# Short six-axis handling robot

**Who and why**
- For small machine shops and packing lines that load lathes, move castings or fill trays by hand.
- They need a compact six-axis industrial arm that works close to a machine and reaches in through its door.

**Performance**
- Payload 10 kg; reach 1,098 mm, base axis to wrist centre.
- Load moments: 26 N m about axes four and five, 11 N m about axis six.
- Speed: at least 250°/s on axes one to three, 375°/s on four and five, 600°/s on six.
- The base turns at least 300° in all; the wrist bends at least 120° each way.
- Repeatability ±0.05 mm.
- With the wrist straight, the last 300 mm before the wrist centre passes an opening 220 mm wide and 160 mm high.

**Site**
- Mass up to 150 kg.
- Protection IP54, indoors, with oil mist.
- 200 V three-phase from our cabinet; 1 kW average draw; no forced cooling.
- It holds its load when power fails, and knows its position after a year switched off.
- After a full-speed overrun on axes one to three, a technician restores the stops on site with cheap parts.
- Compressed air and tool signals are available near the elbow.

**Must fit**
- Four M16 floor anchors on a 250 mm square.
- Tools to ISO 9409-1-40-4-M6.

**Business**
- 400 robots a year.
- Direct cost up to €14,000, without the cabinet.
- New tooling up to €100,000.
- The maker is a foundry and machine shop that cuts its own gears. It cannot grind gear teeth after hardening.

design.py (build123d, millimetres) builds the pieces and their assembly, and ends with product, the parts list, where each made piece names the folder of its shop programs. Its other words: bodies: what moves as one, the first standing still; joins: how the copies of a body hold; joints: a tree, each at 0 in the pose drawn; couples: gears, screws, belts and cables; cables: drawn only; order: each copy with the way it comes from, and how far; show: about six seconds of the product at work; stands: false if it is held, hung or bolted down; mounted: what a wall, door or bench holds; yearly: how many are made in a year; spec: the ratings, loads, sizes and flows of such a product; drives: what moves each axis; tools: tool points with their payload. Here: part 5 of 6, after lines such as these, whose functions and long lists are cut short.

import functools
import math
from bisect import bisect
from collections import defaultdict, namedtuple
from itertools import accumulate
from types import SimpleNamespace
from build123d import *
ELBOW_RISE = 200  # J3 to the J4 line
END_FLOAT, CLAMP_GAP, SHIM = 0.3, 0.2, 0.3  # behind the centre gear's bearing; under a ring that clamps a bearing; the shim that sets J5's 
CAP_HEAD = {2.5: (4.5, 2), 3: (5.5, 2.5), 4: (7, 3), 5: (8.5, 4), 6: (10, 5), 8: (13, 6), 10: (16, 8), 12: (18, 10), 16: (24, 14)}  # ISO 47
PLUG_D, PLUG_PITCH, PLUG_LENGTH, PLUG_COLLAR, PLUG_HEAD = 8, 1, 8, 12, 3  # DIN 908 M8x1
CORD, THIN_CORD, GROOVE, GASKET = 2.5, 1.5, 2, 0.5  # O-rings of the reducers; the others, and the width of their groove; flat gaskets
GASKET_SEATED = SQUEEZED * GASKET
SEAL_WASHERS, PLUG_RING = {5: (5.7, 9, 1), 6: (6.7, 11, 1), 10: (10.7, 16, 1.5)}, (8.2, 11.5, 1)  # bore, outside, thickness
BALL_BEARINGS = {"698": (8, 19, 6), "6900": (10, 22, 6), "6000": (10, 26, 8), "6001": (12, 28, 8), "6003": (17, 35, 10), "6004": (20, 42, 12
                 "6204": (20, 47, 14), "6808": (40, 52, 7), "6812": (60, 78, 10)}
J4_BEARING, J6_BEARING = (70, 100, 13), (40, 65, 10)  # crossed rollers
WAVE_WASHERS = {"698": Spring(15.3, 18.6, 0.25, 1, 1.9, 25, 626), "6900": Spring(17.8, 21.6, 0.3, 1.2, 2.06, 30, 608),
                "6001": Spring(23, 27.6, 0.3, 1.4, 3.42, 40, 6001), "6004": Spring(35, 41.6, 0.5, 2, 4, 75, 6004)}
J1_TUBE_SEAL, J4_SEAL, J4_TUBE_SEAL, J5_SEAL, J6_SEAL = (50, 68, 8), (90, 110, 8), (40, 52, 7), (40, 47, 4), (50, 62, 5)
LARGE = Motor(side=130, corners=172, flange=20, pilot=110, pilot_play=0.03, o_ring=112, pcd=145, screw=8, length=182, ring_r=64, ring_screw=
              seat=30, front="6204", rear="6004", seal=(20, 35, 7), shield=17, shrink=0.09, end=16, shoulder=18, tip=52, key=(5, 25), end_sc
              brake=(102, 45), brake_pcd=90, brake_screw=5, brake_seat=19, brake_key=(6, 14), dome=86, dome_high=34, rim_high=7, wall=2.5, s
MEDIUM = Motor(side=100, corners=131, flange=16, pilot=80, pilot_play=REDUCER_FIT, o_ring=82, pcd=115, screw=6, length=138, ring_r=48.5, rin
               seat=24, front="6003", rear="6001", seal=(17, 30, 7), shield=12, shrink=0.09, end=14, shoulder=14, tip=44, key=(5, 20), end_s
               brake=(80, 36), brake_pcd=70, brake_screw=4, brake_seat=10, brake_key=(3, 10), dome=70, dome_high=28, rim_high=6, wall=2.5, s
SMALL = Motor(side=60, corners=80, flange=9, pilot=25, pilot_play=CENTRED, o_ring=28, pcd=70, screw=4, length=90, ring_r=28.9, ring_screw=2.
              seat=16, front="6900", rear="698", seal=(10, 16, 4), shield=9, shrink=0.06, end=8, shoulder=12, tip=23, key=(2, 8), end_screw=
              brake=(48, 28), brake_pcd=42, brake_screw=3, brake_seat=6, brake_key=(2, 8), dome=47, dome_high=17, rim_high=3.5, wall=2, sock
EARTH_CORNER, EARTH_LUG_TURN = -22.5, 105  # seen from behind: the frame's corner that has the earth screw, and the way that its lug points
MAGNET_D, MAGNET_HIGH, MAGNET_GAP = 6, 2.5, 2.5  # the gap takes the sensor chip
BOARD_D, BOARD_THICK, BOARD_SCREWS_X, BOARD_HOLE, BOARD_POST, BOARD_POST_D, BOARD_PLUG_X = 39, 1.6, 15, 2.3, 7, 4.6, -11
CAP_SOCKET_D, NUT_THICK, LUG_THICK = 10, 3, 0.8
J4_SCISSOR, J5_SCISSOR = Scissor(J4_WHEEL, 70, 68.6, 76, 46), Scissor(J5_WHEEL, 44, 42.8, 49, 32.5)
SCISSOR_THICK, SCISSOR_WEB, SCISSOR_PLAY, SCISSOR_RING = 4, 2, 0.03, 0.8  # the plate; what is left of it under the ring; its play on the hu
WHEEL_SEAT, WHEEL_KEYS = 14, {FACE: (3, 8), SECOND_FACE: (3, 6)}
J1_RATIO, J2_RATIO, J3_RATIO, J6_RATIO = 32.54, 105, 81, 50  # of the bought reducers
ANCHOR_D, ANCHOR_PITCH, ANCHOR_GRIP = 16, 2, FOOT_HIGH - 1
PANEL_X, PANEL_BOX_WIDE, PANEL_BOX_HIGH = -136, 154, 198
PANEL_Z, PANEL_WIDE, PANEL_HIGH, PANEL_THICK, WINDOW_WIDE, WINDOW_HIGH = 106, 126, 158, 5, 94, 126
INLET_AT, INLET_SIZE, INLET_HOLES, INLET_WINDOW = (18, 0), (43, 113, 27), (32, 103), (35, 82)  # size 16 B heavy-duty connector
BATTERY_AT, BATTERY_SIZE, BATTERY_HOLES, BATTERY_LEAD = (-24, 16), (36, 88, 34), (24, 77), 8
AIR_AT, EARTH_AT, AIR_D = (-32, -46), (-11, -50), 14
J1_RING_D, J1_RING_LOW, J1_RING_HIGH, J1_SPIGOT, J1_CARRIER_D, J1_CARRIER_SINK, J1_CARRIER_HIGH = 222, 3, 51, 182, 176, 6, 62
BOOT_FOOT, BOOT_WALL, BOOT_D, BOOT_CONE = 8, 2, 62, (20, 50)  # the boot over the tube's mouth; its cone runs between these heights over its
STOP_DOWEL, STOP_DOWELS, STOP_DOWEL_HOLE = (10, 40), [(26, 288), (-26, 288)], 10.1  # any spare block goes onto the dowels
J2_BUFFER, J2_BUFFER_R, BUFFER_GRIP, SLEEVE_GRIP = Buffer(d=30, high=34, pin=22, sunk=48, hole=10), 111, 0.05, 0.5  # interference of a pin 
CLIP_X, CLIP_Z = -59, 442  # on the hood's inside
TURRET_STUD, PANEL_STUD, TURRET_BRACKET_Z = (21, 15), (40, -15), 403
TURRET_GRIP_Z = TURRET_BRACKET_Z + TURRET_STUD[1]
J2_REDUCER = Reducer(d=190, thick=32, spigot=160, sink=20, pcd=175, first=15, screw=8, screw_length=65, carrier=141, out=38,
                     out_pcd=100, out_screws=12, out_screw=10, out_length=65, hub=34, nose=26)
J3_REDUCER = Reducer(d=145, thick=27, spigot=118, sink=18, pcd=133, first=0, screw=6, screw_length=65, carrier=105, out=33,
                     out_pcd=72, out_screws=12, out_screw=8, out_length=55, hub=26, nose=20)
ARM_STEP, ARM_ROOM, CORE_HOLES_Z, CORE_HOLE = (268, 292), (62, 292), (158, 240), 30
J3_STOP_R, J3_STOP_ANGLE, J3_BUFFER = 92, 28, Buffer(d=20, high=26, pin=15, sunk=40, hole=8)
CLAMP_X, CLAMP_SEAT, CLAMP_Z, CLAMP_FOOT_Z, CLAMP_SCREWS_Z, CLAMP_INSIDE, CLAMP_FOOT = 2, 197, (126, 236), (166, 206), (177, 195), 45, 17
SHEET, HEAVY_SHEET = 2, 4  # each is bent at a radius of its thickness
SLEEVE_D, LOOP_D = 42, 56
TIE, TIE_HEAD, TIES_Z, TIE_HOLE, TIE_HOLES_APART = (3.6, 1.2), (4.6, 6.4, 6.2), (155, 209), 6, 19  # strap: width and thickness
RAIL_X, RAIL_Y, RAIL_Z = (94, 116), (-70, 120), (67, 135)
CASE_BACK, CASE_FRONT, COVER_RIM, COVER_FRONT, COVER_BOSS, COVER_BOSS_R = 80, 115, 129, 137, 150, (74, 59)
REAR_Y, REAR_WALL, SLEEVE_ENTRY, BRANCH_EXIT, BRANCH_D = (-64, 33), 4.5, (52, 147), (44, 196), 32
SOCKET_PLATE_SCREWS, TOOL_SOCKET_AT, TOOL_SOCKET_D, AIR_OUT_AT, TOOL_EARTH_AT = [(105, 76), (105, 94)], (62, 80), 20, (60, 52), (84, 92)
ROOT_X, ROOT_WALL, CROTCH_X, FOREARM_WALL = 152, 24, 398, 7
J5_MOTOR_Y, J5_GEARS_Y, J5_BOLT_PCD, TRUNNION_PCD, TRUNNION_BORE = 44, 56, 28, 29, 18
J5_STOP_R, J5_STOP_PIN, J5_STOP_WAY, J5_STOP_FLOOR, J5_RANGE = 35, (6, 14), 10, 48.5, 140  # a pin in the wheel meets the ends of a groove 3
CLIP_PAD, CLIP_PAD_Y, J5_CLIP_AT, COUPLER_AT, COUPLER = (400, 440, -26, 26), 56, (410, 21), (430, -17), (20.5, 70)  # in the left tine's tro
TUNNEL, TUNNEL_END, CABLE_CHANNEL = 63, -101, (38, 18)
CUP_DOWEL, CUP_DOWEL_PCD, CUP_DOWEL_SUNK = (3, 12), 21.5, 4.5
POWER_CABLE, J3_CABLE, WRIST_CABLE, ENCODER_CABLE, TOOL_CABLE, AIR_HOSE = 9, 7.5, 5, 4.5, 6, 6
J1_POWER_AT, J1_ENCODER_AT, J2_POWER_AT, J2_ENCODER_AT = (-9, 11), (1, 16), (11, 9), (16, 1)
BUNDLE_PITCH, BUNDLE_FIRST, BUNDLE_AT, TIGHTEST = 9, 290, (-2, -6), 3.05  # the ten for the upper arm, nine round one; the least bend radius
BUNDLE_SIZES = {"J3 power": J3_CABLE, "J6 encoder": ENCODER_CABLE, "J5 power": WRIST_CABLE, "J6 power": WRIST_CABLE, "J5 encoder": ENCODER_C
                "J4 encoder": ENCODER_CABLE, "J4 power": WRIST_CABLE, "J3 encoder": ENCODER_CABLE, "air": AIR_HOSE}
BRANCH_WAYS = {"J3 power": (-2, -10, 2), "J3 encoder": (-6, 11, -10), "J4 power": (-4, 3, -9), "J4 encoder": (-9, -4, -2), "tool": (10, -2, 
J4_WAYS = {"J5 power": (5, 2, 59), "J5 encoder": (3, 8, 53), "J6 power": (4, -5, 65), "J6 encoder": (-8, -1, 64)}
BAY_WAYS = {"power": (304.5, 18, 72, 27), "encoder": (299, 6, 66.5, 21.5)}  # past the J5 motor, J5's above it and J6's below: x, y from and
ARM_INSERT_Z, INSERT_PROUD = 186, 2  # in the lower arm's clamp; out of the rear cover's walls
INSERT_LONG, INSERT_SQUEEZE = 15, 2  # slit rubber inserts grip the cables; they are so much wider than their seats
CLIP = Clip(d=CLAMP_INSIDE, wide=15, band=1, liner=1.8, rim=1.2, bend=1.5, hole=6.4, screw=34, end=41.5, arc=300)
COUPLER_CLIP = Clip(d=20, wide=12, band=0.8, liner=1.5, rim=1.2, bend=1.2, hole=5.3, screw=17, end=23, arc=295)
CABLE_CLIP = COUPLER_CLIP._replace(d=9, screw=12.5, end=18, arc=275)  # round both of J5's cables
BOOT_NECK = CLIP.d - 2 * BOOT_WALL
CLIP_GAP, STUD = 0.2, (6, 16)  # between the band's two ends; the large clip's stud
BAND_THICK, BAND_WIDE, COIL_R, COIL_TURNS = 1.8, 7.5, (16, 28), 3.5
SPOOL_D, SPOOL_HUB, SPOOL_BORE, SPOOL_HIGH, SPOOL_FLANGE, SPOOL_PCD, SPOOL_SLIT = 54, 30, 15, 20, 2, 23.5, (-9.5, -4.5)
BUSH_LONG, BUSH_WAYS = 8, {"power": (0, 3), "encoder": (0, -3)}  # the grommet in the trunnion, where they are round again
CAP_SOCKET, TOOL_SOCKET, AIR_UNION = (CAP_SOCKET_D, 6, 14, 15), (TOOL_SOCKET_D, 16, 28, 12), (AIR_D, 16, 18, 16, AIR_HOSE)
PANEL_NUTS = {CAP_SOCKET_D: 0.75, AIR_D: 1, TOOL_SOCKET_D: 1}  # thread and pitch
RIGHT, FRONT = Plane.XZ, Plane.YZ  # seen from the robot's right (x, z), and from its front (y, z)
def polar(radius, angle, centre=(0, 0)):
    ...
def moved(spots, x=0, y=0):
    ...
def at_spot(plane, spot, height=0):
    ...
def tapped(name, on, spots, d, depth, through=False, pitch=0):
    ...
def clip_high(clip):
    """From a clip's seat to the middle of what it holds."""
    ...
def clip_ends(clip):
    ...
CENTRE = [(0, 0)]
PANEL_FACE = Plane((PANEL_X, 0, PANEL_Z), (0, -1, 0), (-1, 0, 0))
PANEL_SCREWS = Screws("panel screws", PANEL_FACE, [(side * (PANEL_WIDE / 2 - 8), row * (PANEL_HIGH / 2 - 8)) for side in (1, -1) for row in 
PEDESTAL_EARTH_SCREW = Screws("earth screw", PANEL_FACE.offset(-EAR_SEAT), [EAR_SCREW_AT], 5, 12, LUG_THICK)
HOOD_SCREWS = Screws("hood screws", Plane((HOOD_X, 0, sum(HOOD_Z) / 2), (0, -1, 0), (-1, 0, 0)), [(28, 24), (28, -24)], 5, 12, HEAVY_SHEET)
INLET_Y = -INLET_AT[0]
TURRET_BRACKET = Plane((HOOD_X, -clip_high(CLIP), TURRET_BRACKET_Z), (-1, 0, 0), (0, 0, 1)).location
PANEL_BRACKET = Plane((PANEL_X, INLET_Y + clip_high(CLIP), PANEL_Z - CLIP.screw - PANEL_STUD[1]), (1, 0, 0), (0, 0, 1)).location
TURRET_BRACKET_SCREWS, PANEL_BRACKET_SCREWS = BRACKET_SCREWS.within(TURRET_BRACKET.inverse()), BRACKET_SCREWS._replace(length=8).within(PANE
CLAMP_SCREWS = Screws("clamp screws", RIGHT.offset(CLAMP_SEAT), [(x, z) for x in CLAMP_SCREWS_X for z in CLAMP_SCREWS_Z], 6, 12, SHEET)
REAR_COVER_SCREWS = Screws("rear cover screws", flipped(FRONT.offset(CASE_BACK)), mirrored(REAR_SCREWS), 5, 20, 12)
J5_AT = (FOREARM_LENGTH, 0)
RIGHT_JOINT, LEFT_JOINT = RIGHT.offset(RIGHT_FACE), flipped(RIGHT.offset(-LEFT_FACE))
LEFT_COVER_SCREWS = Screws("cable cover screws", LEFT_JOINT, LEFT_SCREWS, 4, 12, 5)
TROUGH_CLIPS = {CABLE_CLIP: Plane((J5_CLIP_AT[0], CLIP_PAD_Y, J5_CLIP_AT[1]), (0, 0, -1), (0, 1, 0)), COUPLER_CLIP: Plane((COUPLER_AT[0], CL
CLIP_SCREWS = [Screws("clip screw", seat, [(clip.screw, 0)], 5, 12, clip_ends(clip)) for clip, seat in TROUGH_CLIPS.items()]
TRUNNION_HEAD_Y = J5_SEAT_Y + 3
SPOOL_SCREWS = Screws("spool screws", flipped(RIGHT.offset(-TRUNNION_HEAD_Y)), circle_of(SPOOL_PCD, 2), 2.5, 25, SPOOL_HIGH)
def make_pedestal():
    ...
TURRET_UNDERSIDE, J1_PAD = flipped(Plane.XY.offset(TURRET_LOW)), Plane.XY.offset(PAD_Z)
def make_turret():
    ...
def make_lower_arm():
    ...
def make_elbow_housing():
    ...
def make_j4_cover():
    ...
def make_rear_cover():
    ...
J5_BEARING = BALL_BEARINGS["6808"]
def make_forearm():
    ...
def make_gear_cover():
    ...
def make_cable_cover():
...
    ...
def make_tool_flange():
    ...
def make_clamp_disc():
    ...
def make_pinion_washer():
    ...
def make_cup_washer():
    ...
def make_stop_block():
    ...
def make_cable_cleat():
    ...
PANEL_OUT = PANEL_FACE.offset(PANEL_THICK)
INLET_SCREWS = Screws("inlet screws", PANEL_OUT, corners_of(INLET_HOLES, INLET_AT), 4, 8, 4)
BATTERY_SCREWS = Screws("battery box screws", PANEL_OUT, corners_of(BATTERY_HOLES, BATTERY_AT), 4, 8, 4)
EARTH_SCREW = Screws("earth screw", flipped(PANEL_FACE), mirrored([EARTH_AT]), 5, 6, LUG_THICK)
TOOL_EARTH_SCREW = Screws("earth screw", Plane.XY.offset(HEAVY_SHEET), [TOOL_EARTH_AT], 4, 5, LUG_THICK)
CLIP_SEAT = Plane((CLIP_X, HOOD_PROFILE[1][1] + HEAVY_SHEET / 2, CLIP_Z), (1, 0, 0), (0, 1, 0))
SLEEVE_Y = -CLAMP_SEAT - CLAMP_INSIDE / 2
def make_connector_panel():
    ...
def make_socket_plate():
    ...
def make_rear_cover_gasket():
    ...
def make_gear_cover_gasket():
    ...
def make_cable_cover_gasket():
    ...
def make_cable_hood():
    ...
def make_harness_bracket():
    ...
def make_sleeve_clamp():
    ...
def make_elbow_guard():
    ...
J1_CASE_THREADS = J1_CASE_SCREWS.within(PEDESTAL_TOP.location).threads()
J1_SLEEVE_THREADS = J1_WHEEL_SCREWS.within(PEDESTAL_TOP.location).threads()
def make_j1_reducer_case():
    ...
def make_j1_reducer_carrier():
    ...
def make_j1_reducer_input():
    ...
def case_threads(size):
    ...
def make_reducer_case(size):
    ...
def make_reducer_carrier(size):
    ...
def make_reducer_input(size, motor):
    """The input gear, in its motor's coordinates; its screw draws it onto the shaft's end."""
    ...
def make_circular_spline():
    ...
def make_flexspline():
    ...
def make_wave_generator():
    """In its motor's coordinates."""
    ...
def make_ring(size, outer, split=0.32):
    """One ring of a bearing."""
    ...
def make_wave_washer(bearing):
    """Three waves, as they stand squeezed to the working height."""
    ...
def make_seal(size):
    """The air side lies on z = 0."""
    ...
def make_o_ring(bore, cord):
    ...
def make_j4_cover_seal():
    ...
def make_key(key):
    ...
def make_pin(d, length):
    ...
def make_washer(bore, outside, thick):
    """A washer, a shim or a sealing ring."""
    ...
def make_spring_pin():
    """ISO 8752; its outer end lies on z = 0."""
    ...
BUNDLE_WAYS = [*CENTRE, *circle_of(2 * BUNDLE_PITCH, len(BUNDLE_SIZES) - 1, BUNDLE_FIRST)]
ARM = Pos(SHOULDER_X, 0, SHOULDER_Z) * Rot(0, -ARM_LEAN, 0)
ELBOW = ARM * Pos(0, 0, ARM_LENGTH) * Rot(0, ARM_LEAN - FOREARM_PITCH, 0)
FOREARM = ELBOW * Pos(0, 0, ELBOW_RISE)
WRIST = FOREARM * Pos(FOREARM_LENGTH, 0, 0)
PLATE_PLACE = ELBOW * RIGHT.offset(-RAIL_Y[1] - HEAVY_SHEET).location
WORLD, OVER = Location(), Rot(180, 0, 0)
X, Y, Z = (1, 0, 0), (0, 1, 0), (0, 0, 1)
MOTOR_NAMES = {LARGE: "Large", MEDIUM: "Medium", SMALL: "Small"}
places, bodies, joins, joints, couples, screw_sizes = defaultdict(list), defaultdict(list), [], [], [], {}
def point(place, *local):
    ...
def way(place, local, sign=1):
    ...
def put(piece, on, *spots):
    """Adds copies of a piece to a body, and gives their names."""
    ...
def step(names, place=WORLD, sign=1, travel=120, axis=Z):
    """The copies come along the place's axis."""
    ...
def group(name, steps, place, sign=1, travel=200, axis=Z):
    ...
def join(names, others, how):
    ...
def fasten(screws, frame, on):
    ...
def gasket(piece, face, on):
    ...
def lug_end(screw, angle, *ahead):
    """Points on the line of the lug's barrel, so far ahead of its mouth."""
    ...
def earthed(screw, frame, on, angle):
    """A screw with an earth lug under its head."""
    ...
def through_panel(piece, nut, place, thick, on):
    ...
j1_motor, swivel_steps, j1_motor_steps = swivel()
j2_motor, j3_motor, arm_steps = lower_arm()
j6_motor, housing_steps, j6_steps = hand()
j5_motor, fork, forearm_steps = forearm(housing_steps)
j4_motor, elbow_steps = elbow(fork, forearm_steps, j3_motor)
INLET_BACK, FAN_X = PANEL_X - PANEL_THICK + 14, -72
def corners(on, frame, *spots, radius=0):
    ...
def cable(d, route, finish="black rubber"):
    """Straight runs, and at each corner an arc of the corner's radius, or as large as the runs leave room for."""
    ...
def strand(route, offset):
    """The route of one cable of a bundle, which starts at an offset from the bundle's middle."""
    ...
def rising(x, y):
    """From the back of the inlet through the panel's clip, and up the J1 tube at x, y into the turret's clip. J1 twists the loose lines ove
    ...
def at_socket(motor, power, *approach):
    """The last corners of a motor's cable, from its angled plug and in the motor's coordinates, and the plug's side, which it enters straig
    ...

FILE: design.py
def motor_leads(motor):
    """Inside a motor: from the power socket, three phases to the windings, an earth core as thick as they are to the frame's terminal, and two leads to the brake;
    from the encoder socket, a flat cable to the board. The phases go round the end turns, which leaves slack to join them outside the port."""
    size, z, screw = motor.size, levels(motor.size), earth_screw(motor.size)
    port, lane, rim, d = size.side / 2, size.stator / 2 - 1.5, size.stator / 2 - 0.1, 1.2 if size == SMALL else 2
    under, edge, back, low = z.board - 3.3, BOARD_D / 2 + 1, -size.length, z.power - d / 2 - 0.7
    phases = [[(port, 0, z.power + rise), *((*polar(lane, angle), z.power + rise) for angle in (0, 20, 40, 60)), (*polar(lane - 1.5 + d / 2, 80), z.stack_end - 1 - 2.1 * d + rise)] for rise in (0, 1.05 * d, 2.1 * d)]
    through_notch = [(port, low), (lane, low), (lane, z.shield - 4), (rim, z.brake - 3)]
    brake, lug = [*through_notch, (rim, z.brake - size.brake[1] / 3), (size.brake[0] / 2 + 0.5, z.brake - size.brake[1] / 2)], lug_end(screw, EARTH_LUG_TURN, 0.5 * CAP_HEAD[screw.d][0])
    earth = [*((x - d / 2 + 0.6, d / 2 + 0.7, h - d / 2 + 0.6) for x, h in (*through_notch, (rim, back + 14))), (rim - d / 2 + 0.6, -2, lug[0][2]), *lug]
    signal = [(size.socket_x - CAP_SOCKET_D / 2, back - 1), (edge + 12, back - 1), (edge + 12, under)] if size.socket_x else [(-CAP_SOCKET_D / 2, under)]
    leads = [*((d, phase, "red plastic") for phase in phases), *((1.2, [(x, y, h) for x, h in brake], "white plastic") for y in (0, -1.3)),
             (d, earth, "green plastic"), (1.2, [(x, 0, h) for x, h in (*signal, (BOARD_PLUG_X, under))], "blue plastic")]
    return [cable(thick, corners(motor.on, motor.place, *spots), finish) for thick, spots, finish in leads]


CLIP_AT = (CLIP_X, CLIP_SEAT.origin.Y + clip_high(CLIP))
HOOD_BEND = corners("turret", WORLD, (*BUNDLE_AT, 484), (*CLIP_AT, 484), radius=40)
LOOP = [*corners("turret", WORLD, (*CLIP_AT, 384), radius=55), *corners("turret", WORLD, (-76, -112, 348), (-84, -168, 280), (24, -214, 296), radius=150),
        *corners("arm", ARM, (-40, SLEEVE_Y - 8, -52), radius=150), *corners("arm", ARM, (CLAMP_X, SLEEVE_Y - 4, 40), (CLAMP_X, SLEEVE_Y, 100), radius=90)]
OVER_THE_ELBOW = [*corners("arm", ARM, (CLAMP_X, SLEEVE_Y, 296), radius=90), *corners("elbow", ELBOW, (-80, -226, -24), (-68, -203, 64), (26, -156, 124), radius=150),
                  *corners("elbow", ELBOW, (SLEEVE_ENTRY[0], -112, SLEEVE_ENTRY[1]), radius=150)]
ENTRY_Y, EXIT_Y = REAR_Y[0] - INSERT_PROUD + INSERT_LONG / 2, REAR_Y[1] + INSERT_PROUD - INSERT_LONG / 2
CLAMPED = [*corners("turret", WORLD, (*CLIP_AT, CLIP_Z)), *corners("arm", ARM, (CLAMP_X, SLEEVE_Y, ARM_INSERT_Z)), *corners("elbow", ELBOW, (SLEEVE_ENTRY[0], ENTRY_Y, SLEEVE_ENTRY[1]))]
BUNDLE = [*rising(*BUNDLE_AT), *HOOD_BEND, *LOOP, *OVER_THE_ELBOW, CLAMPED[2]]
STRANDS = {line: strand(BUNDLE, Vector(0, *spot)) for line, spot in zip(BUNDLE_SIZES, BUNDLE_WAYS)}
BUNDLE_LINES = list(zip(STRANDS.values(), BUNDLE_SIZES.values()))
PANEL_GRIP, TURRET_GRIP = Plane((PANEL_X + PANEL_STUD[0], INLET_Y, PANEL_Z), (0, 0, -1), X).location, Pos(0, 0, TURRET_GRIP_Z)
ENTRY_GRIP, EXIT_GRIP = (ELBOW * at_spot(RIGHT, spot, -y).location for spot, y in ((SLEEVE_ENTRY, ENTRY_Y), (BRANCH_EXIT, EXIT_Y)))
J1_LINES = [*((rising(*spot), d) for spot, d in ((J1_POWER_AT, POWER_CABLE), (J1_ENCODER_AT, ENCODER_CABLE), (J2_POWER_AT, POWER_CABLE), (J2_ENCODER_AT, ENCODER_CABLE))), *BUNDLE_LINES]
COUPLER_Y, J5_CLIP_Y = (CLIP_PAD_Y + clip_high(clip) for clip in (COUPLER_CLIP, CABLE_CLIP))


def insert_place(before, at):
    """Where an insert stands that grips the bundle at a point, on the run after that corner."""
    k = BUNDLE.index(before)
    heading, across = (at[1] - before[1]).normalized(), BUNDLE_LINES[1][0][k][1] - before[1]
    return Plane(at[1], across - heading * across.dot(heading), heading).location * Rot(0, 0, -BUNDLE_FIRST)


def stud(seat, host, on):
    return step(join(put("Stud", on, seat * Pos(CLIP.screw, 0, -HEAVY_SHEET)), host, "press"), seat, -1, 30)


def clip_on_stud(name, seat, insert, grip, on, path, boot=None):
    """A large clip is closed round its insert, or round the boot that holds it, brought along the path to its stud, and gets its nut."""
    liner = put("Clip liner", on, seat)
    steps = [{"put": put("Clip band", on, seat) + liner}, *([step(join(boot, liner, "clamp"), grip, -1, 60)] if boot else []), step(join(put(insert, on, grip), boot or liner, "clamp"), grip, travel=60)]
    return [{"group": name, "steps": steps}, {"put": ["@" + name], "path": path}, step(put("Lock nut", on, seat * Pos(CLIP.screw, 0, clip_ends(CLIP))), seat, travel=30)]


def bracket(name, place, stud_at, toward, insert, grip, on, boot=None):
    """A harness bracket with its clip, whose hole lies that way from its middle."""
    seat, plate = place * Plane(Vector(stud_at[0], 0, stud_at[1]) - Vector(toward) * CLIP.screw, toward, (0, -1, 0)).location, put("Harness bracket", on, place)
    return [{"put": plate}, stud(seat, plate, on), *clip_on_stud(f"{name} clip", seat, insert, grip, on, [way(seat, (0, 0, 60))], boot)]


def panel():
    out = PANEL_OUT.location
    steps = [{"put": put("Connector panel", "base", PANEL_FACE.location)}, step(put("Inlet", "base", out * Pos(*INLET_AT)), out), fasten(INLET_SCREWS, WORLD, "base"),
             step(put("Battery box", "base", out * Pos(*BATTERY_AT)), out), fasten(BATTERY_SCREWS, WORLD, "base"), *earthed(EARTH_SCREW, WORLD, "base", 0),
             *through_panel("Air union", "Panel nut M14", out * Pos(*AIR_AT), PANEL_THICK, "base"),
             *group("panel bracket", bracket("panel", PANEL_BRACKET, PANEL_STUD, (0, 0, -1), "J1 insert", PANEL_GRIP, "base"), out, -1), fasten(PANEL_BRACKET_SCREWS, WORLD, "base")]
    return [*earthed(PEDESTAL_EARTH_SCREW, WORLD, "base", 180), *group("panel", steps, out), fasten(PANEL_SCREWS, WORLD, "base")]


def trough():
    """In the left tine: a clip on J5's cables and one on the coupler of J6's own leads take J4's twist off the plugs; bush and spool hold those leads on the wrist."""
    left, (cable_seat, coupler_seat) = WRIST * TRUNNION_PLACE, (FOREARM * seat.location for seat in TROUGH_CLIPS.values())
    liner, coupler = put("Coupler clip liner", "forearm", coupler_seat), FOREARM * at_spot(FRONT, (COUPLER_Y, COUPLER_AT[1]), COUPLER_AT[0]).location
    coupler_steps = [{"put": put("Coupler clip band", "forearm", coupler_seat) + liner}, step(join(put("Coupler", "forearm", coupler), liner, "clamp"), coupler, travel=80)]
    return [step(join(put("Cable bush", "wrist", left), ["Trunnion-1"], "press"), left), step(put("Cable spool", "wrist", WRIST * SPOOL_SCREWS.on.location), left),
            fasten(SPOOL_SCREWS, WRIST, "wrist"), step(put("Cable clip band", "forearm", cable_seat) + put("Cable clip liner", "forearm", cable_seat), left),
            *group("coupler", coupler_steps, left), *(fasten(screw, FOREARM, "forearm") for screw in CLIP_SCREWS),
            gasket("Cable cover gasket", FOREARM * LEFT_JOINT.location, "forearm"), step(put("Cable cover", "forearm", FOREARM), left), fasten(LEFT_COVER_SCREWS, FOREARM, "forearm")]


def harness():
    """The harness is laid and plugged in while the rear cover, the cable cover and the panel are off. Slit inserts grip it behind the inlet, over the J1 tube, in the hood,
    on the lower arm and in the rear cover, so that it twists only between them."""
    in_clip, on_arm = (insert_place(before, at) for before, at in zip((HOOD_BEND[-1], LOOP[-1]), CLAMPED))
    seat, hood, clamp, cover = CLIP_SEAT.location, put("Cable hood", "turret", WORLD), put("Sleeve clamp", "arm", ARM), put("Rear cover", "elbow", ELBOW)
    ties = join(put("Cable tie", "arm", *(ARM * Pos(CLAMP_X, SLEEVE_Y, z) for z in TIES_Z)), clamp, "tie")
    boot = join(put("Cable boot", "turret", J1_PAD.offset(-BOOT_FOOT).location), ["Turret-1"], "press")
    return [{"group": "turret bracket", "steps": bracket("turret", TURRET_BRACKET, TURRET_STUD, (-1, 0, 0), "Turret insert", TURRET_GRIP, "turret", boot)},
            {"put": ["@turret bracket"], "path": [[0, 0, 20], [-200, 0, 0]]},
            fasten(TURRET_BRACKET_SCREWS, WORLD, "turret"), *group("hood", [{"put": hood}, stud(seat, hood, "turret")], WORLD, -1, axis=X), fasten(HOOD_SCREWS, WORLD, "turret"),
            *clip_on_stud("hood clip", seat, "Bundle insert", in_clip, "turret", [[0, STUD[1], 0], [0, 0, 120]]),
            step(join(put("Bundle insert", "arm", on_arm), clamp, "clamp"), ARM, -1, axis=Y), step(clamp, ARM, -1, axis=Y), fasten(CLAMP_SCREWS, ARM, "arm"), {"put": ties, "in_place": "tied"},
            gasket("Rear cover gasket", ELBOW * FRONT.offset(CASE_BACK - GASKET_SEATED).location, "elbow") | {"from": way(ELBOW, X, -1)},
            step(join(put("Entry insert", "elbow", ENTRY_GRIP) + put("Branch insert", "elbow", EXIT_GRIP), cover, "clamp"), ELBOW, -1, axis=X),
            step(cover, ELBOW, -1, axis=X), fasten(REAR_COVER_SCREWS, ELBOW, "elbow"), *trough(), *panel()]


order = swivel_steps + arm_steps + j1_motor_steps + elbow_steps + j6_steps + harness()


def onward(route, *spots):
    """A strand's route, carried on from the sleeve's end into the rear cover."""
    end = (ELBOW.inverse() * Pos(route[-1][1])).position
    return route[:-1] + corners("elbow", ELBOW, (end.X, REAR_Y[0] + 23 - 0.45 * (end.Z - SLEEVE_ENTRY[1]), end.Z), *spots)


def branch(line, y):
    """That strand, on through the rear cover's left wall, as far as y."""
    (x, z, turn), = moved([BRANCH_WAYS[line]], *BRANCH_EXIT)
    return onward(STRANDS[line], (x, turn, z), (x, y, z))


def into_plate(spot, *approach):
    """Straight into the back of a socket or union in the socket plate."""
    return corners("elbow", ELBOW, *approach, (spot[0], PLATE_BACK - 38, spot[1]), (spot[0], PLATE_BACK, spot[1]))


def along_bay(axis, lead, *spots):
    """That strand, on through the J4 tube, the forearm's neck and a corner of the J5 motor's bay, into the trough."""
    (y, z, turn), (x, bay_y, high, off) = J4_WAYS[f"{axis} {lead}"], BAY_WAYS[lead]
    bay_z = math.copysign(off, z)
    return (onward(STRANDS[f"{axis} {lead}"], (turn, y, ELBOW_RISE + z)) + corners("forearm", FOREARM, (ROOT_X + 60, y, z), (255, bay_y, bay_z), radius=80)
            + corners("forearm", FOREARM, (x, bay_y, bay_z), (x, high, bay_z), (355, high, bay_z), *spots))


def to_j5(lead, side, reach):
    """Side by side through their clip, and so far past it."""
    y = J5_CLIP_Y + side * (WRIST_CABLE + ENCODER_CABLE - BUNDLE_SIZES[f"J5 {lead}"]) / 2
    return along_bay("J5", lead, *((J5_CLIP_AT[0] + x, y, J5_CLIP_AT[1]) for x in (-20, reach)))


def to_coupler(lead, side):
    y = COUPLER_Y + side * (WRIST_CABLE / 2 + 0.5)
    return along_bay("J6", lead, *((x, y, COUPLER_AT[1]) for x in (384, COUPLER_AT[0] - COUPLER[1] / 2)))


def coil(lead, side):
    """One of J6's flat bands: from the coupler round the spool, in through its slit and down its bore to the bush."""
    (inner, outer), count, y = COIL_R, round(8 * COIL_TURNS), TRUNNION_HEAD_Y + SPOOL_HIGH / 2 + side * (BAND_WIDE / 2 + 0.2)
    turns = [polar((outer + (inner - outer) * k / (count - 1)) / math.cos(math.pi / 8), 45 * k - 67.5, J5_AT) for k in range(count)]
    start, slit, (x, z) = COUPLER_AT[0] + COUPLER[1] / 2, SPOOL_SLIT[1] - BAND_THICK, BUSH_WAYS[lead]
    spots = [(start, COUPLER_AT[1]), (start + 10, COUPLER_AT[1]), (J5_AT[0] - 14, -outer), *turns]
    return (corners("forearm", FOREARM, *((a, y, b) for a, b in spots), radius=outer)
            + corners("wrist", WRIST, (slit, y, inner), (slit, y, 4), (x, TRUNNION_HEAD_Y + 6, z), (x, TRUNNION_HEAD_Y - 1, z)))


def from_bush(lead, *spots):
    """Round again, from the bush into the tilting housing's channel."""
    x, z = BUSH_WAYS[lead]
    return corners("wrist", WRIST, (x, TRUNNION_HEAD_Y - 1, z), (x, CHANNEL_Y, z), *((a, CHANNEL_Y, z) for a in spots))


CHANNEL_Y = TUNNEL / 2 + 1.7
PLATE_INSIDE, PLATE_BACK = RAIL_Y[1] - 9, RAIL_Y[1] + HEAVY_SHEET - TOOL_SOCKET[1]
AIR_START = corners("base", WORLD, *((x, -AIR_AT[0], PANEL_Z + AIR_AT[1]) for x in (PANEL_X - PANEL_THICK + AIR_UNION[1], FAN_X + 12)), (*tuple(STRANDS["air"][3][1])[:2], PANEL_Z + AIR_AT[1]), radius=30)
BATTERY_Y = -BATTERY_AT[0]


def earth_lead(screw, angle):
    """From the inlet's earth terminal to a lug in the base."""
    ahead, mouth = lug_end(screw, angle, 10)
    x, y, z = INLET_BACK + 19, ahead[1], PANEL_Z - 31
    return cable(3, corners("base", WORLD, (INLET_BACK, y, z), (x, y, z), (x, y, ahead[2]), ahead, mouth), "green plastic")


# Rails, all from the cabinet through the inlet; their fuses are in the cabinet. Its two-channel stop circuit opens the contactors of the first two,
# so the drives fall dead and the brakes close.
#   200 V three-phase, six amplifier channels: J1 12 A (27 A at its peak torque, where its amplifier limits); J2 9 A (27 A); J3 4.5 A (12 A); J4, J5, J6 1.6 A (3.5 A)
#   24 V, 4 A, six brake outputs with varistors: J1, J2 1 A; J3 0.7 A; J4, J5, J6 0.3 A
#   5 V, 1 A for the six encoder boards, 60 mA each; while it is off, 6 V from the battery box, through its own fuse, lets each count turns on 10 uA
#   24 V, 2 A and eight inputs and outputs for the tool, with an earth core to the socket plate; air at 6 bar
# J1, J2: a power cable 4 x 1.5 + 2 x 0.5 mm2 (motor, earth, brake) and an encoder cable 3 x 2 x 0.14 (5 V, battery, RS-485 to the amplifier's input).
# J3: the same, with 4 x 0.75 + 2 x 0.25; J4, J5, J6: the same, with 4 x 0.34 + 2 x 0.14. All are screened robot cables with thin-walled ETFE cores.
# Each earth core has its phases' section, and ends on a screw of its own in the motor's frame; pedestal and panel have one each, with 1.5 mm2 from the inlet.
# The arm has no fan, limit switch or stop button of its own.
# Each amplifier guards its motor's windings by a thermal model of its current. The motors' heat leaves through their flanges into the castings.
cables = [
    cable(POWER_CABLE, rising(*J1_POWER_AT) + corners("turret", WORLD, (*J1_POWER_AT, 456), (-81, 11, 456)) + at_socket(j1_motor, True, (0, -45, 0))),
    cable(ENCODER_CABLE, rising(*J1_ENCODER_AT) + corners("turret", WORLD, (*J1_ENCODER_AT, 470)) + at_socket(j1_motor, False, (0, -80, 0))),
    cable(POWER_CABLE, rising(*J2_POWER_AT) + corners("turret", WORLD, (*J2_POWER_AT, 456), (70, 24, 456), (70, 24, 369)) + at_socket(j2_motor, True, (0, -50, 0))),
    cable(ENCODER_CABLE, rising(*J2_ENCODER_AT) + corners("turret", WORLD, (*J2_ENCODER_AT, 440), (44, 8, 440), (44, 8, 397), (90, 14, 397)) + at_socket(j2_motor, False, (0, -60, 0))),
    cable(J3_CABLE, branch("J3 power", 64) + corners("elbow", ELBOW, (-66, 45, 170)) + at_socket(j3_motor, True, (0, -70, 0))),
    cable(ENCODER_CABLE, branch("J3 encoder", 88) + corners("elbow", ELBOW, (-50, 112, 180), (-40, 112, 70)) + at_socket(j3_motor, False, (12, -34, 0))),
    cable(WRIST_CABLE, branch("J4 power", 99) + corners("elbow", ELBOW, (-8, 99, 186)) + at_socket(j4_motor, True, (0, 0, -41))),
    cable(ENCODER_CABLE, branch("J4 encoder", 70) + at_socket(j4_motor, False, (47, 0, 0))),
    cable(WRIST_CABLE, to_j5("power", 1, 24) + corners("forearm", FOREARM, (434, 91, 0)) + at_socket(j5_motor, True, (0, 0, -85))),
    cable(ENCODER_CABLE, to_j5("encoder", -1, 28) + corners("forearm", FOREARM, (438, 90, 26), (385, 88, 24)) + at_socket(j5_motor, False, (24, 12, 0))),
    cable(WRIST_CABLE, to_coupler("power", 1)), cable(BAND_THICK, coil("power", 1)), cable(WRIST_CABLE, from_bush("power", -88) + at_socket(j6_motor, True, (0, 0, -65))),
    cable(ENCODER_CABLE, to_coupler("encoder", -1)), cable(BAND_THICK, coil("encoder", -1)),
    cable(ENCODER_CABLE, from_bush("encoder") + at_socket(j6_motor, False, (BUSH_WAYS["encoder"][1], -CHANNEL_Y, 0))),
    cable(TOOL_CABLE, branch("tool", PLATE_INSIDE) + into_plate(TOOL_SOCKET_AT, (20, PLATE_INSIDE, 80), (20, PLATE_BACK - 38, 80))),
    cable(AIR_HOSE, AIR_START + branch("air", PLATE_INSIDE)[3:] + into_plate(AIR_OUT_AT, (6, PLATE_INSIDE, 72), (14, PLATE_BACK - 38, 68)), "blue plastic"),
    cable(1.5, corners("elbow", ELBOW, *((TOOL_SOCKET_AT[0] + 7, y, TOOL_SOCKET_AT[1]) for y in (PLATE_BACK, PLATE_BACK - 8)), (TOOL_EARTH_AT[0], PLATE_BACK - 4, 72))
          + corners("elbow", PLATE_PLACE, *lug_end(TOOL_EARTH_SCREW, -90, 11)), "green plastic"),
    cable(3, corners("base", WORLD, (PANEL_X - PANEL_THICK, BATTERY_Y, PANEL_Z + BATTERY_AT[1]), (INLET_BACK + 14, BATTERY_Y, PANEL_Z + BATTERY_AT[1]),
                     (INLET_BACK + 14, INLET_Y, PANEL_Z + 34), (INLET_BACK, INLET_Y, PANEL_Z + 34)), "red plastic"),
    earth_lead(EARTH_SCREW, 0), earth_lead(PEDESTAL_EARTH_SCREW, 180),
    *(lead for motor in (j1_motor, j2_motor, j3_motor, j4_motor, j5_motor, j6_motor) for lead in motor_leads(motor)),
]


def sleeve(start, route, end):
    """A length of the cloth sleeve, from one insert to the next."""
    tied = lambda at, toward: (at[0], at[1] + (toward[1] - at[1]).normalized() * (INSERT_LONG / 2 + 2), 0)
    return cable(SLEEVE_D, [tied(start, route[0]), *route, tied(end, route[-1])], "#b4b1ab fabric")


LOWER_SLEEVE = sleeve(CLAMPED[0], LOOP, CLAMPED[1])
cables += [sleeve(CLAMPED[1], OVER_THE_ELBOW, CLAMPED[2]), LOWER_SLEEVE, {**LOWER_SLEEVE, "d": LOOP_D, "through": LOWER_SLEEVE["through"][2:7]}]  # it bunches up in the loop


# ======== What is made and what is bought

YELLOW, GREY, BLACK, RED = "#f8d81c paint", "#4b4c49 paint", "#141416 paint", "#e23b2e plastic"
A356, ALUMINIUM, PROFILE, GEAR_STEEL, C45, SHEET_STEEL = "aluminium A356", "aluminium 6061-T6", "aluminium 6063-T6", "case-hardening steel 16MnCr5", "steel C45", "structural steel S355"


def made(material, finish, *names):
    return {name: {"folder": name.lower().replace(" ", "_"), "material": material, "finish": finish} for name in names}


def bought(name, material, finish, grams=0, threads=()):
    return {"bought": name, "material": material, "finish": finish, **({"grams": grams} if grams else {}), **({"threads": list(threads)} if threads else {})}


def male(d, pitch, length):
    return [{"male": True, "d": d, "pitch": pitch, "from": [0, 0, 0], "to": [0, 0, -length]}]


def female(cut):
    return [{"male": False, "d": cut.d, "pitch": cut.pitch, "from": point(cut.on.location, *spot, 0), "to": point(cut.on.location, *spot, -cut.depth)} for spot in cut.spots]


def motor_pieces(size, torque, rpm, brake_torque, grams):
    name = MOTOR_NAMES[size]
    motor = f"frameless servo motor {size.stator} x {size.stack}, bore {size.seat}, {torque} N m, {rpm} rpm, 200 V"
    brake = f"built-in motor holding brake, spring-applied, {brake_torque} N m, 24 V, {size.brake[0]} x {size.brake[1]}, keyed hub {size.brake_seat}"
    return {**made(PROFILE, BLACK, f"{name} motor flange", f"{name} motor frame"), **made(C45, "bright steel", f"{name} motor shaft", f"{name} motor shield"),
            **made("PBT-GF30", RED, f"{name} encoder cap"), **made("rubber NBR", "black rubber", f"{name} cap gasket"),
            f"{name} stator": bought(motor, "laminated silicon steel", "steel", grams[0]), f"{name} windings": bought(motor, "copper, potted", "copper", grams[1]),
            f"{name} rotor": bought(motor, "steel with neodymium magnets", "nickel", grams[2]),
            f"{name} brake": bought(brake, "mild steel S235", "zinc steel", grams[3]), f"{name} brake disc": bought(brake, "steel hub, lined disc", "blackened steel", grams[4])}


def reducer_pieces(axis, size, ratio, torque, grams):
    name = f"cycloidal reducer {size.d}, two-stage, {ratio} to 1, {torque} N m, with main bearings and seal"
    return {f"{axis} reducer case": bought(name, "hardened steel", "blackened steel", grams[0], female(case_threads(size))),
            f"{axis} reducer carrier": bought(name, "hardened steel", "steel", grams[1]),
            f"{axis} reducer input gear": bought(name, "hardened steel", "bright steel", grams[2])}


J1_REDUCER_NAME = f"hollow cycloidal reducer {J1_RING_D}, two-stage, {J1_RATIO} to 1, 490 N m, with main bearings and seal"
WAVE_NAME = f"strain wave reducer, size 17 cup set with keyed hub, {J6_RATIO} to 1, 16 N m"
SEALS = [J1_TUBE_SEAL, J4_SEAL, J4_TUBE_SEAL, J5_SEAL, J6_SEAL, LARGE.seal, MEDIUM.seal, SMALL.seal]
O_RINGS = [name for name in places if name.startswith("O-ring")]
KEYS = sorted({*WHEEL_KEYS.values(), *(key for size in MOTOR_NAMES for key in (size.key, size.brake_key))})
DOWELS = [(4, 12), (5, 12), (6, 16)]
CLIPS = {"Clip": (CLIP, STUD[0]), "Coupler clip": (COUPLER_CLIP, 5), "Cable clip": (CABLE_CLIP, 5)}
pieces = {
    **made("cast iron", GREY, "Pedestal"), **made("mild steel S235", GREY, "Connector panel"),
    **made(A356, YELLOW, "Turret", "Lower arm", "Elbow housing", "J4 cover", "Rear cover", "Forearm", "Gear cover", "Cable cover", "Tilting housing"),
    **made(SHEET_STEEL, YELLOW, "Cable hood", "Sleeve clamp", "Elbow guard", "Socket plate", "Stop block", "Harness bracket"),
    **made(GEAR_STEEL, "bright steel", "J1 pinion", "J1 centre gear", "Pinion shaft", "Output pinion shaft", "First wheel", "Second wheel", "J4 pinion", "J4 wheel", "J5 pinion", "J5 idler", "J5 wheel",
           "J4 scissor plate", "J5 scissor plate"),
    **made("spring steel", "blackened steel", "Scissor spring"), **made(SHEET_STEEL, "blackened steel", "J2 stop pin", "J3 stop pin"), **made("alloy steel 42CrMo4", "blackened steel", "J3 stop dog"),
    **made("TPU", "black rubber", "J2 buffer", "J3 buffer"), **made("rubber NBR", "black rubber", "Cable boot"), **made("PA12", "black plastic", "Cable spool"),
    **made(C45, "blackened steel", "J1 cable tube", "J4 cable tube", "J4 spindle", "J4 clamp ring", "Trunnion", "Nose cap", "Tool flange", "Clamp disc", "Cup washer", "Pinion washer"),
    **made(ALUMINIUM, "#232326 anodised aluminium", "Nose", "Motor plate", "Cable cleat"), **made("rubber NBR", "#d8bd20 rubber", "Gear cover gasket", "Cable cover gasket", "Rear cover gasket"),
    **made("FR4", "green", "Encoder board"), **made("brass C360", "brass", "Magnet holder"),
    **motor_pieces(LARGE, 8.2, 5000, 16, (1100, 370, 1300, 1900, 140)), **motor_pieces(MEDIUM, 3.1, 5000, 7, (390, 150, 430, 950, 60)),
    **motor_pieces(SMALL, 0.8, 6000, 1.3, (130, 50, 130, 280, 18)),
    "J1 reducer case": bought(J1_REDUCER_NAME, "hardened steel", "blackened steel", 5900, female(J1_CASE_THREADS)),
    "J1 reducer carrier": bought(J1_REDUCER_NAME, "hardened steel", "steel", 7400), "J1 reducer input": bought(J1_REDUCER_NAME, "hardened steel", "bright steel", 1300, female(J1_SLEEVE_THREADS)),
    **reducer_pieces("J2", J2_REDUCER, J2_RATIO, 412, (3800, 5300, 250)), **reducer_pieces("J3", J3_REDUCER, J3_RATIO, 167, (1900, 2700, 150)),
    "Circular spline": bought(WAVE_NAME, "cast iron", "grey steel", 75), "Flexspline": bought(WAVE_NAME, "alloy steel", "bright steel", 30),
    "Wave generator": bought(WAVE_NAME, "bearing steel", "bright steel", 45),
    **{f"Bearing {name} {ring} ring": bought(f"BEARING {name}" if size[0] < 25 else f"thin section bearing {size[0]} x {size[1]} x {size[2]}, radial", "bearing steel", "bright steel")
       for name, size in BALL_BEARINGS.items() for ring in ("inner", "outer")},
    **{f"{name} bearing {ring} ring": bought(f"crossed roller bearing {size[0]} x {size[1]} x {size[2]}, split outer ring", "bearing steel", "bright steel")
       for name, size in (("J4", J4_BEARING), ("J6", J6_BEARING)) for ring in ("inner", "outer")},
    **{f"Seal {d}x{outside}": bought(f"rotary shaft seal {d} x {outside} x {wide}, type A, fkm", "rubber", "black rubber") for d, outside, wide in SEALS},
    **{name: bought(name.replace("O-ring", "ORING"), "rubber NBR", "black rubber") for name in O_RINGS},
    "J4 cover seal": bought(f"O-ring cord {THIN_CORD}, nitrile, joined to a ring", "rubber NBR", "black rubber"),
    **{f"Bonded seal M{d}": bought(f"bonded seal M{d}, {bore} x {outside} x {thick}, nitrile, 400 bar", "mild steel S235", "zinc steel") for d, (bore, outside, thick) in SEAL_WASHERS.items()},
    "Plug ring": bought("flat sealing ring DIN 7603 8 x 11.5 x 1, copper, for M8", "copper", "copper"),
    "Shim": bought(f"shim ring {J5_SEAL[1]} x {J5_BEARING[1]} x {SHIM}, steel", "spring steel", "bright steel"),
    "Spring pin": bought("slotted spring pin ISO 8752 3 x 12, heavy duty, 6.32 kN", "spring steel", "blackened steel"),

    **{f"{name} {d}x{long}": bought(f"hardened dowel pin {d} m6 x {long}, steel, ISO 8734", "bearing steel", "bright steel")
       for name, (d, long, *_) in (("Stop pin", STOP_DOWEL), ("Stop pin", J5_STOP_PIN), ("Hard dowel", CUP_DOWEL))},
    **{f"Wave washer {size.outside}": bought(f"wave spring washer for bearing {size.sold_for}, {size.outside} x {size.bore} x {size.thick}, free height {size.free}, {size.newtons} N", "spring steel", "blackened steel")
       | {"flexible": True} for size in WAVE_WASHERS.values()},
    "Anchor bolt": bought("anchor bolt M16 with socket head, class 8.8, for a threaded floor anchor", C45, "blackened steel", 0, male(ANCHOR_D, ANCHOR_PITCH, ANCHOR_GRIP)),
    **{f"Key {wide}x{long}": bought(f"parallel key DIN6885 A {wide} x {wide} x {long}, steel C45", C45, "bright steel") for wide, long in KEYS},
    **{f"Dowel {d}x{long}": {"bought": f"ISO2338 {d}x{long}"} for d, long in DOWELS},
    # Every screw goes in with thread locker, which also seals the tapped holes that run through a wall. Liquid sealant closes the joints that have no ring
    # or gasket: the motors' frames, the J5 wheel's and the trunnion's feet, the motor plate and the panel. Neither, nor the gears' grease, is drawn
    **{name: {"bought": f"ISO4762 M{d}x{length}", "finish": "blackened steel"} for name, (d, length) in screw_sizes.items()},
    **{f"Panel nut M{d}": bought(f"panel nut M{d}x{pitch}", "brass", "nickel", 0, female(tapped("thread", Plane.XY.offset(NUT_THICK), CENTRE, d, NUT_THICK, pitch=pitch))) for d, pitch in PANEL_NUTS.items()},
    **{name: bought(f"earth lug, serrated ring terminal {name.split()[-1]}", "copper", "tin") for name in places if name.startswith("Earth lug")},
    **{f"Retaining ring {size.hub}": bought(f"spiral retaining ring for a {size.hub} mm shaft, light duty, {size.groove} x {size.ring} x {SCISSOR_RING}", "spring steel", "blackened steel")
       | {"flexible": True} for size in (J4_SCISSOR, J5_SCISSOR)},
    **{name: bought(f"slit rubber insert {seat} x {INSERT_LONG}, strain relief grommet with {ways} ways", "rubber NBR", "black rubber")
       for name, seat, ways in (("J1 insert", CLAMP_INSIDE, len(J1_LINES) - 1), ("Turret insert", BOOT_NECK, len(J1_LINES)), ("Bundle insert", CLAMP_INSIDE, len(BUNDLE_SIZES)),
                                ("Entry insert", f"{CLAMP_INSIDE} slot", len(BUNDLE_SIZES)), ("Branch insert", f"{BRANCH_D} slot", len(BRANCH_WAYS)))},
    **{f"{name} {part}": bought(f"pipe clip DIN 3016 {clip.d} x {clip.wide}, rubber-lined steel, M{screw}", material, finish)
       for name, (clip, screw) in CLIPS.items() for part, material, finish in (("band", "mild steel S235", "zinc steel"), ("liner", "rubber", "black rubber"))},
    "Stud": {"bought": f"STUD M{STUD[0]}x{STUD[1]}"}, "Lock nut": {"bought": f"ISO7040 M{STUD[0]}"},
    "Cable bush": bought(f"slit rubber strain relief grommet {TRUNNION_BORE} x {BUSH_LONG}, with 2 ways", "rubber NBR", "black rubber"),
    "Cable tie": bought("cable tie 3.6 x 200, nylon, 180 N", "PA6", "black plastic", 1) | {"flexible": True},
    "Coupler": bought("hybrid connector M17, keyed, 4 power and 8 screened signal pins, in-line coupler with plug, two-way glands, 250 V, 5 A", "zinc", "nickel", 60),
    "Board screw": {"bought": "TAPPING 2.2x6.5"},
    "Encoder magnet": {"bought": f"MAGNET {MAGNET_D}x{MAGNET_HIGH}"},
    "Grease plug": bought("screw plug DIN908 M8x1, steel, hexagon socket 4", "mild steel S235", "blackened steel", 5, male(PLUG_D, PLUG_PITCH, PLUG_LENGTH)),
    "Hole plug": bought(f"ribbed hole plug {CORE_HOLE}", "LDPE", "black plastic", 4),
    "Encoder socket": bought("circular connector M8, keyed, 6 pins, screened, panel socket with plug, 30 V, 1.5 A", "brass", "black plastic", 10, male(CAP_SOCKET_D, 0.75, CAP_SOCKET[1])),
    "Power socket": bought("circular connector M23, keyed, 7 pins, flange socket with plug, 630 V, 30 A", "zinc", "black plastic", 60),
    "Small power socket": bought("servo motor power connector, keyed, 6 pins, flange socket with flat plug, 250 V, 5 A", "PBT-GF30", "black plastic", 8),
    "Tool socket": bought("circular connector M20, keyed, 12 pins, panel socket with cap, 60 V, 2 A", "zinc", "blue plastic", 35, male(TOOL_SOCKET_D, 1, TOOL_SOCKET[1])),
    "Air union": bought("bulkhead push-in union, 6 mm tube, M14x1", "brass", "nickel", 20, male(AIR_D, 1, AIR_UNION[1])),
    "Inlet": bought("heavy-duty connector 16 B, keyed bulkhead housing with power and signal modules, 400 V, 40 A", "aluminium", "grey paint", 330),
    "Battery box": bought("panel battery box with screw lid, fuse 0.5 A and 4 x AA cells, 6 V", "ABS", "black plastic", 150),
}


def drive(axis, motor, rated, peak, speed):
    return {"joint": axis, "by": motor.by, "rated": rated, "peak": peak, "speed": speed, "brake": True}


if __name__ == "__main__":
    def copies(piece, shape):
        return [place * shape for place in places[piece]]

    assembly = Compound(children=[
        *copies("Pedestal", make_pedestal()),  # Pedestal
        *copies("Connector panel", make_connector_panel()),  # Connector panel
        *copies("Turret", make_turret()),  # Turret
        *copies("Lower arm", make_lower_arm()),  # Lower arm
        *copies("Elbow housing", make_elbow_housing()),  # Elbow housing
        *copies("J4 cover", make_j4_cover()),  # J4 cover
        *copies("Rear cover", make_rear_cover()),  # Rear cover
        *copies("Forearm", make_forearm()),  # Forearm
        *copies("Gear cover", make_gear_cover()),  # Gear cover
        *copies("Cable cover", make_cable_cover()),  # Cable cover
        *copies("Tilting housing", make_tilting_housing()),  # Tilting housing
        *copies("Cable hood", make_cable_hood()),  # Cable hood
        *copies("Sleeve clamp", make_sleeve_clamp()),  # Sleeve clamp
        *copies("Elbow guard", make_elbow_guard()),  # Elbow guard
        *copies("Socket plate", make_socket_plate()),  # Socket plate
        *copies("Stop block", make_stop_block()),  # Stop block
        *copies("Harness bracket", make_harness_bracket()),  # Harness bracket
        *copies("J1 pinion", make_j1_pinion()),  # J1 pinion
        *copies("J1 centre gear", make_j1_centre_gear()),  # J1 centre gear
        *copies("Pinion shaft", make_pinion_shaft()),  # Pinion shaft
        *copies("Output pinion shaft", make_output_pinion_shaft()),  # Output pinion shaft
        *copies("J4 scissor plate", make_scissor_plate(J4_SCISSOR)),  # J4 scissor plate
        *copies("J5 scissor plate", make_scissor_plate(J5_SCISSOR)),  # J5 scissor plate
        *copies("Scissor spring", make_scissor_spring()),  # Scissor spring
        *copies("J2 stop pin", make_stop_pin(J2_BUFFER)),  # J2 stop pin
        *copies("J3 stop pin", make_stop_pin(J3_BUFFER)),  # J3 stop pin
        *copies("J3 stop dog", make_j3_stop_dog()),  # J3 stop dog
        *copies("Cable boot", make_cable_boot()),  # Cable boot
        *copies("Cable spool", make_cable_spool()),  # Cable spool
        *copies("First wheel", make_first_wheel()),  # First wheel
        *copies("Second wheel", make_second_wheel()),  # Second wheel
        *copies("J4 pinion", make_j4_pinion()),  # J4 pinion
        *copies("J4 wheel", make_j4_wheel()),  # J4 wheel
        *copies("J5 pinion", make_j5_pinion()),  # J5 pinion
        *copies("J5 idler", make_j5_idler()),  # J5 idler
        *copies("J5 wheel", make_j5_wheel()),  # J5 wheel
        *copies("J1 cable tube", make_j1_tube()),  # J1 cable tube
        *copies("J4 cable tube", make_j4_tube()),  # J4 cable tube
        *copies("J4 spindle", make_j4_spindle()),  # J4 spindle
        *copies("J4 clamp ring", make_j4_clamp_ring()),  # J4 clamp ring
        *copies("Trunnion", make_trunnion()),  # Trunnion
        *copies("Nose cap", make_nose_cap()),  # Nose cap
        *copies("Tool flange", make_tool_flange()),  # Tool flange
        *copies("Clamp disc", make_clamp_disc()),  # Clamp disc
        *copies("Cup washer", make_cup_washer()),  # Cup washer
        *copies("Pinion washer", make_pinion_washer()),  # Pinion washer
        *copies("Nose", make_nose()),  # Nose
        *copies("Motor plate", make_motor_plate()),  # Motor plate
        *copies("Cable cleat", make_cable_cleat()),  # Cable cleat
        *copies("Gear cover gasket", make_gear_cover_gasket()),  # Gear cover gasket
        *copies("Cable cover gasket", make_cable_cover_gasket()),  # Cable cover gasket
        *copies("Rear cover gasket", make_rear_cover_gasket()),  # Rear cover gasket
        *copies("Encoder board", make_encoder_board()),  # Encoder board
        *copies("Magnet holder", make_magnet_holder()),  # Magnet holder
        *copies("Large motor flange", make_motor_flange(LARGE)),  # Large motor flange
        *copies("Large motor frame", make_motor_frame(LARGE)),  # Large motor frame
        *copies("Large motor shaft", make_motor_shaft(LARGE)),  # Large motor shaft
        *copies("Large motor shield", make_motor_shield(LARGE)),  # Large motor shield
        *copies("Large encoder cap", make_encoder_cap(LARGE)),  # Large encoder cap
        *copies("Large cap gasket", make_cap_gasket(LARGE)),  # Large cap gasket
        *copies("Large stator", make_stator(LARGE)),  # Large stator
        *copies("Large windings", make_windings(LARGE)),  # Large windings
        *copies("Large rotor", make_rotor(LARGE)),  # Large rotor
        *copies("Large brake", make_brake_body(LARGE)),  # Large brake
        *copies("Large brake disc", make_brake_disc(LARGE)),  # Large brake disc
        *copies("Medium motor flange", make_motor_flange(MEDIUM)),  # Medium motor flange
        *copies("Medium motor frame", make_motor_frame(MEDIUM)),  # Medium motor frame
        *copies("Medium motor shaft", make_motor_shaft(MEDIUM)),  # Medium motor shaft
        *copies("Medium motor shield", make_motor_shield(MEDIUM)),  # Medium motor shield
        *copies("Medium encoder cap", make_encoder_cap(MEDIUM)),  # Medium encoder cap
        *copies("Medium cap gasket", make_cap_gasket(MEDIUM)),  # Medium cap gasket
        *copies("Medium stator", make_stator(MEDIUM)),  # Medium stator
        *copies("Medium windings", make_windings(MEDIUM)),  # Medium windings
        *copies("Medium rotor", make_rotor(MEDIUM)),  # Medium rotor
        *copies("Medium brake", make_brake_body(MEDIUM)),  # Medium brake
        *copies("Medium brake disc", make_brake_disc(MEDIUM)),  # Medium brake disc
        *copies("Small motor flange", make_motor_flange(SMALL)),  # Small motor flange
        *copies("Small motor frame", make_motor_frame(SMALL)),  # Small motor frame
        *copies("Small motor shaft", make_motor_shaft(SMALL)),  # Small motor shaft
        *copies("Small motor shield", make_motor_shield(SMALL)),  # Small motor shield
        *copies("Small encoder cap", make_encoder_cap(SMALL)),  # Small encoder cap
        *copies("Small cap gasket", make_cap_gasket(SMALL)),  # Small cap gasket
        *copies("Small stator", make_stator(SMALL)),  # Small stator
        *copies("Small windings", make_windings(SMALL)),  # Small windings
        *copies("Small rotor", make_rotor(SMALL)),  # Small rotor
        *copies("Small brake", make_brake_body(SMALL)),  # Small brake
        *copies("Small brake disc", make_brake_disc(SMALL)),  # Small brake disc
        *copies("J1 reducer case", make_j1_reducer_case()),  # J1 reducer case
        *copies("J1 reducer carrier", make_j1_reducer_carrier()),  # J1 reducer carrier
        *copies("J1 reducer input", make_j1_reducer_input()),  # J1 reducer input
        *copies("J2 reducer case", make_reducer_case(J2_REDUCER)),  # J2 reducer case
        *copies("J2 reducer carrier", make_reducer_carrier(J2_REDUCER)),  # J2 reducer carrier
        *copies("J2 reducer input gear", make_reducer_input(J2_REDUCER, LARGE)),  # J2 reducer input gear
        *copies("J3 reducer case", make_reducer_case(J3_REDUCER)),  # J3 reducer case
        *copies("J3 reducer carrier", make_reducer_carrier(J3_REDUCER)),  # J3 reducer carrier
        *copies("J3 reducer input gear", make_reducer_input(J3_REDUCER, MEDIUM)),  # J3 reducer input gear
        *copies("Circular spline", make_circular_spline()),  # Circular spline
        *copies("Flexspline", make_flexspline()),  # Flexspline
        *copies("Wave generator", make_wave_generator()),  # Wave generator
        *copies("Bearing 698 inner ring", make_ring(BALL_BEARINGS["698"], False)),  # Bearing 698 inner ring
        *copies("Bearing 698 outer ring", make_ring(BALL_BEARINGS["698"], True)),  # Bearing 698 outer ring
        *copies("Bearing 6900 inner ring", make_ring(BALL_BEARINGS["6900"], False)),  # Bearing 6900 inner ring
        *copies("Bearing 6900 outer ring", make_ring(BALL_BEARINGS["6900"], True)),  # Bearing 6900 outer ring
        *copies("Bearing 6000 inner ring", make_ring(BALL_BEARINGS["6000"], False)),  # Bearing 6000 inner ring
        *copies("Bearing 6000 outer ring", make_ring(BALL_BEARINGS["6000"], True)),  # Bearing 6000 outer ring
        *copies("Bearing 6001 inner ring", make_ring(BALL_BEARINGS["6001"], False)),  # Bearing 6001 inner ring
        *copies("Bearing 6001 outer ring", make_ring(BALL_BEARINGS["6001"], True)),  # Bearing 6001 outer ring
        *copies("Bearing 6003 inner ring", make_ring(BALL_BEARINGS["6003"], False)),  # Bearing 6003 inner ring
        *copies("Bearing 6003 outer ring", make_ring(BALL_BEARINGS["6003"], True)),  # Bearing 6003 outer ring
        *copies("Bearing 6004 inner ring", make_ring(BALL_BEARINGS["6004"], False)),  # Bearing 6004 inner ring
        *copies("Bearing 6004 outer ring", make_ring(BALL_BEARINGS["6004"], True)),  # Bearing 6004 outer ring
        *copies("Bearing 6204 inner ring", make_ring(BALL_BEARINGS["6204"], False)),  # Bearing 6204 inner ring
        *copies("Bearing 6204 outer ring", make_ring(BALL_BEARINGS["6204"], True)),  # Bearing 6204 outer ring
        *copies("Bearing 6808 inner ring", make_ring(BALL_BEARINGS["6808"], False)),  # Bearing 6808 inner ring
        *copies("Bearing 6808 outer ring", make_ring(BALL_BEARINGS["6808"], True)),  # Bearing 6808 outer ring
        *copies("Bearing 6812 inner ring", make_ring(BALL_BEARINGS["6812"], False)),  # Bearing 6812 inner ring
        *copies("Bearing 6812 outer ring", make_ring(BALL_BEARINGS["6812"], True)),  # Bearing 6812 outer ring
        *copies("J4 bearing inner ring", make_ring(J4_BEARING, False, 0.48)),  # J4 bearing inner ring
        *copies("J4 bearing outer ring", make_ring(J4_BEARING, True, 0.48)),  # J4 bearing outer ring
        *copies("J6 bearing inner ring", make_ring(J6_BEARING, False, 0.48)),  # J6 bearing inner ring
        *copies("J6 bearing outer ring", make_ring(J6_BEARING, True, 0.48)),  # J6 bearing outer ring
        *copies("Wave washer 18.6", make_wave_washer("698")),  # Wave washer 18.6
        *copies("Wave washer 21.6", make_wave_washer("6900")),  # Wave washer 21.6
        *copies("Wave washer 27.6", make_wave_washer("6001")),  # Wave washer 27.6
        *copies("Wave washer 41.6", make_wave_washer("6004")),  # Wave washer 41.6
        *copies("Seal 50x68", make_seal(J1_TUBE_SEAL)),  # Seal 50x68
        *copies("Seal 90x110", make_seal(J4_SEAL)),  # Seal 90x110
        *copies("Seal 40x52", make_seal(J4_TUBE_SEAL)),  # Seal 40x52
        *copies("Seal 40x47", make_seal(J5_SEAL)),  # Seal 40x47
        *copies("Seal 50x62", make_seal(J6_SEAL)),  # Seal 50x62
        *copies("Seal 20x35", make_seal(LARGE.seal)),  # Seal 20x35
        *copies("Seal 17x30", make_seal(MEDIUM.seal)),  # Seal 17x30
        *copies("Seal 10x16", make_seal(SMALL.seal)),  # Seal 10x16
        *copies("O-ring 112x1.5", make_o_ring(112, THIN_CORD)),  # O-ring 112x1.5
        *copies("O-ring 54x1.5", make_o_ring(54, THIN_CORD)),  # O-ring 54x1.5
        *copies("O-ring 116x2.5", make_o_ring(116, CORD)),  # O-ring 116x2.5
        *copies("O-ring 186x2.5", make_o_ring(186, CORD)),  # O-ring 186x2.5
        *copies("O-ring 130x2.5", make_o_ring(130, CORD)),  # O-ring 130x2.5
        *copies("O-ring 155x2.5", make_o_ring(155, CORD)),  # O-ring 155x2.5
        *copies("O-ring 82x1.5", make_o_ring(82, THIN_CORD)),  # O-ring 82x1.5
        *copies("O-ring 94x2.5", make_o_ring(94, CORD)),  # O-ring 94x2.5
        *copies("O-ring 113x2.5", make_o_ring(113, CORD)),  # O-ring 113x2.5
        *copies("O-ring 28x1.5", make_o_ring(28, THIN_CORD)),  # O-ring 28x1.5
        *copies("O-ring 62x1.5", make_o_ring(62, THIN_CORD)),  # O-ring 62x1.5
        *copies("O-ring 68x1.5", make_o_ring(68, THIN_CORD)),  # O-ring 68x1.5
        *copies("O-ring 84x1.5", make_o_ring(84, THIN_CORD)),  # O-ring 84x1.5
        *copies("O-ring 64x1.5", make_o_ring(64, THIN_CORD)),  # O-ring 64x1.5
        *copies("J4 cover seal", make_j4_cover_seal()),  # J4 cover seal
        *copies("Bonded seal M5", make_washer(*SEAL_WASHERS[5])),  # Bonded seal M5
        *copies("Bonded seal M6", make_washer(*SEAL_WASHERS[6])),  # Bonded seal M6
        *copies("Bonded seal M10", make_washer(*SEAL_WASHERS[10])),  # Bonded seal M10
        *copies("Plug ring", make_washer(*PLUG_RING)),  # Plug ring
        *copies("Shim", make_washer(J5_SEAL[1], J5_BEARING[1] - 0.1, SHIM)),  # Shim
        *copies("Spring pin", make_spring_pin()),  # Spring pin
        *copies("Stop pin 10x40", make_pin(*STOP_DOWEL)),  # Stop pin 10x40
        *copies("Stop pin 6x14", make_pin(*J5_STOP_PIN)),  # Stop pin 6x14
        *copies("Hard dowel 3x12", make_pin(*CUP_DOWEL)),  # Hard dowel 3x12
        *copies("Key 2x8", make_key((2, 8))),  # Key 2x8
        *copies("Key 3x6", make_key((3, 6))),  # Key 3x6
        *copies("Key 3x8", make_key((3, 8))),  # Key 3x8
        *copies("Key 3x10", make_key((3, 10))),  # Key 3x10
        *copies("Key 5x20", make_key((5, 20))),  # Key 5x20
        *copies("Key 5x25", make_key((5, 25))),  # Key 5x25
        *copies("Key 6x14", make_key((6, 14))),  # Key 6x14
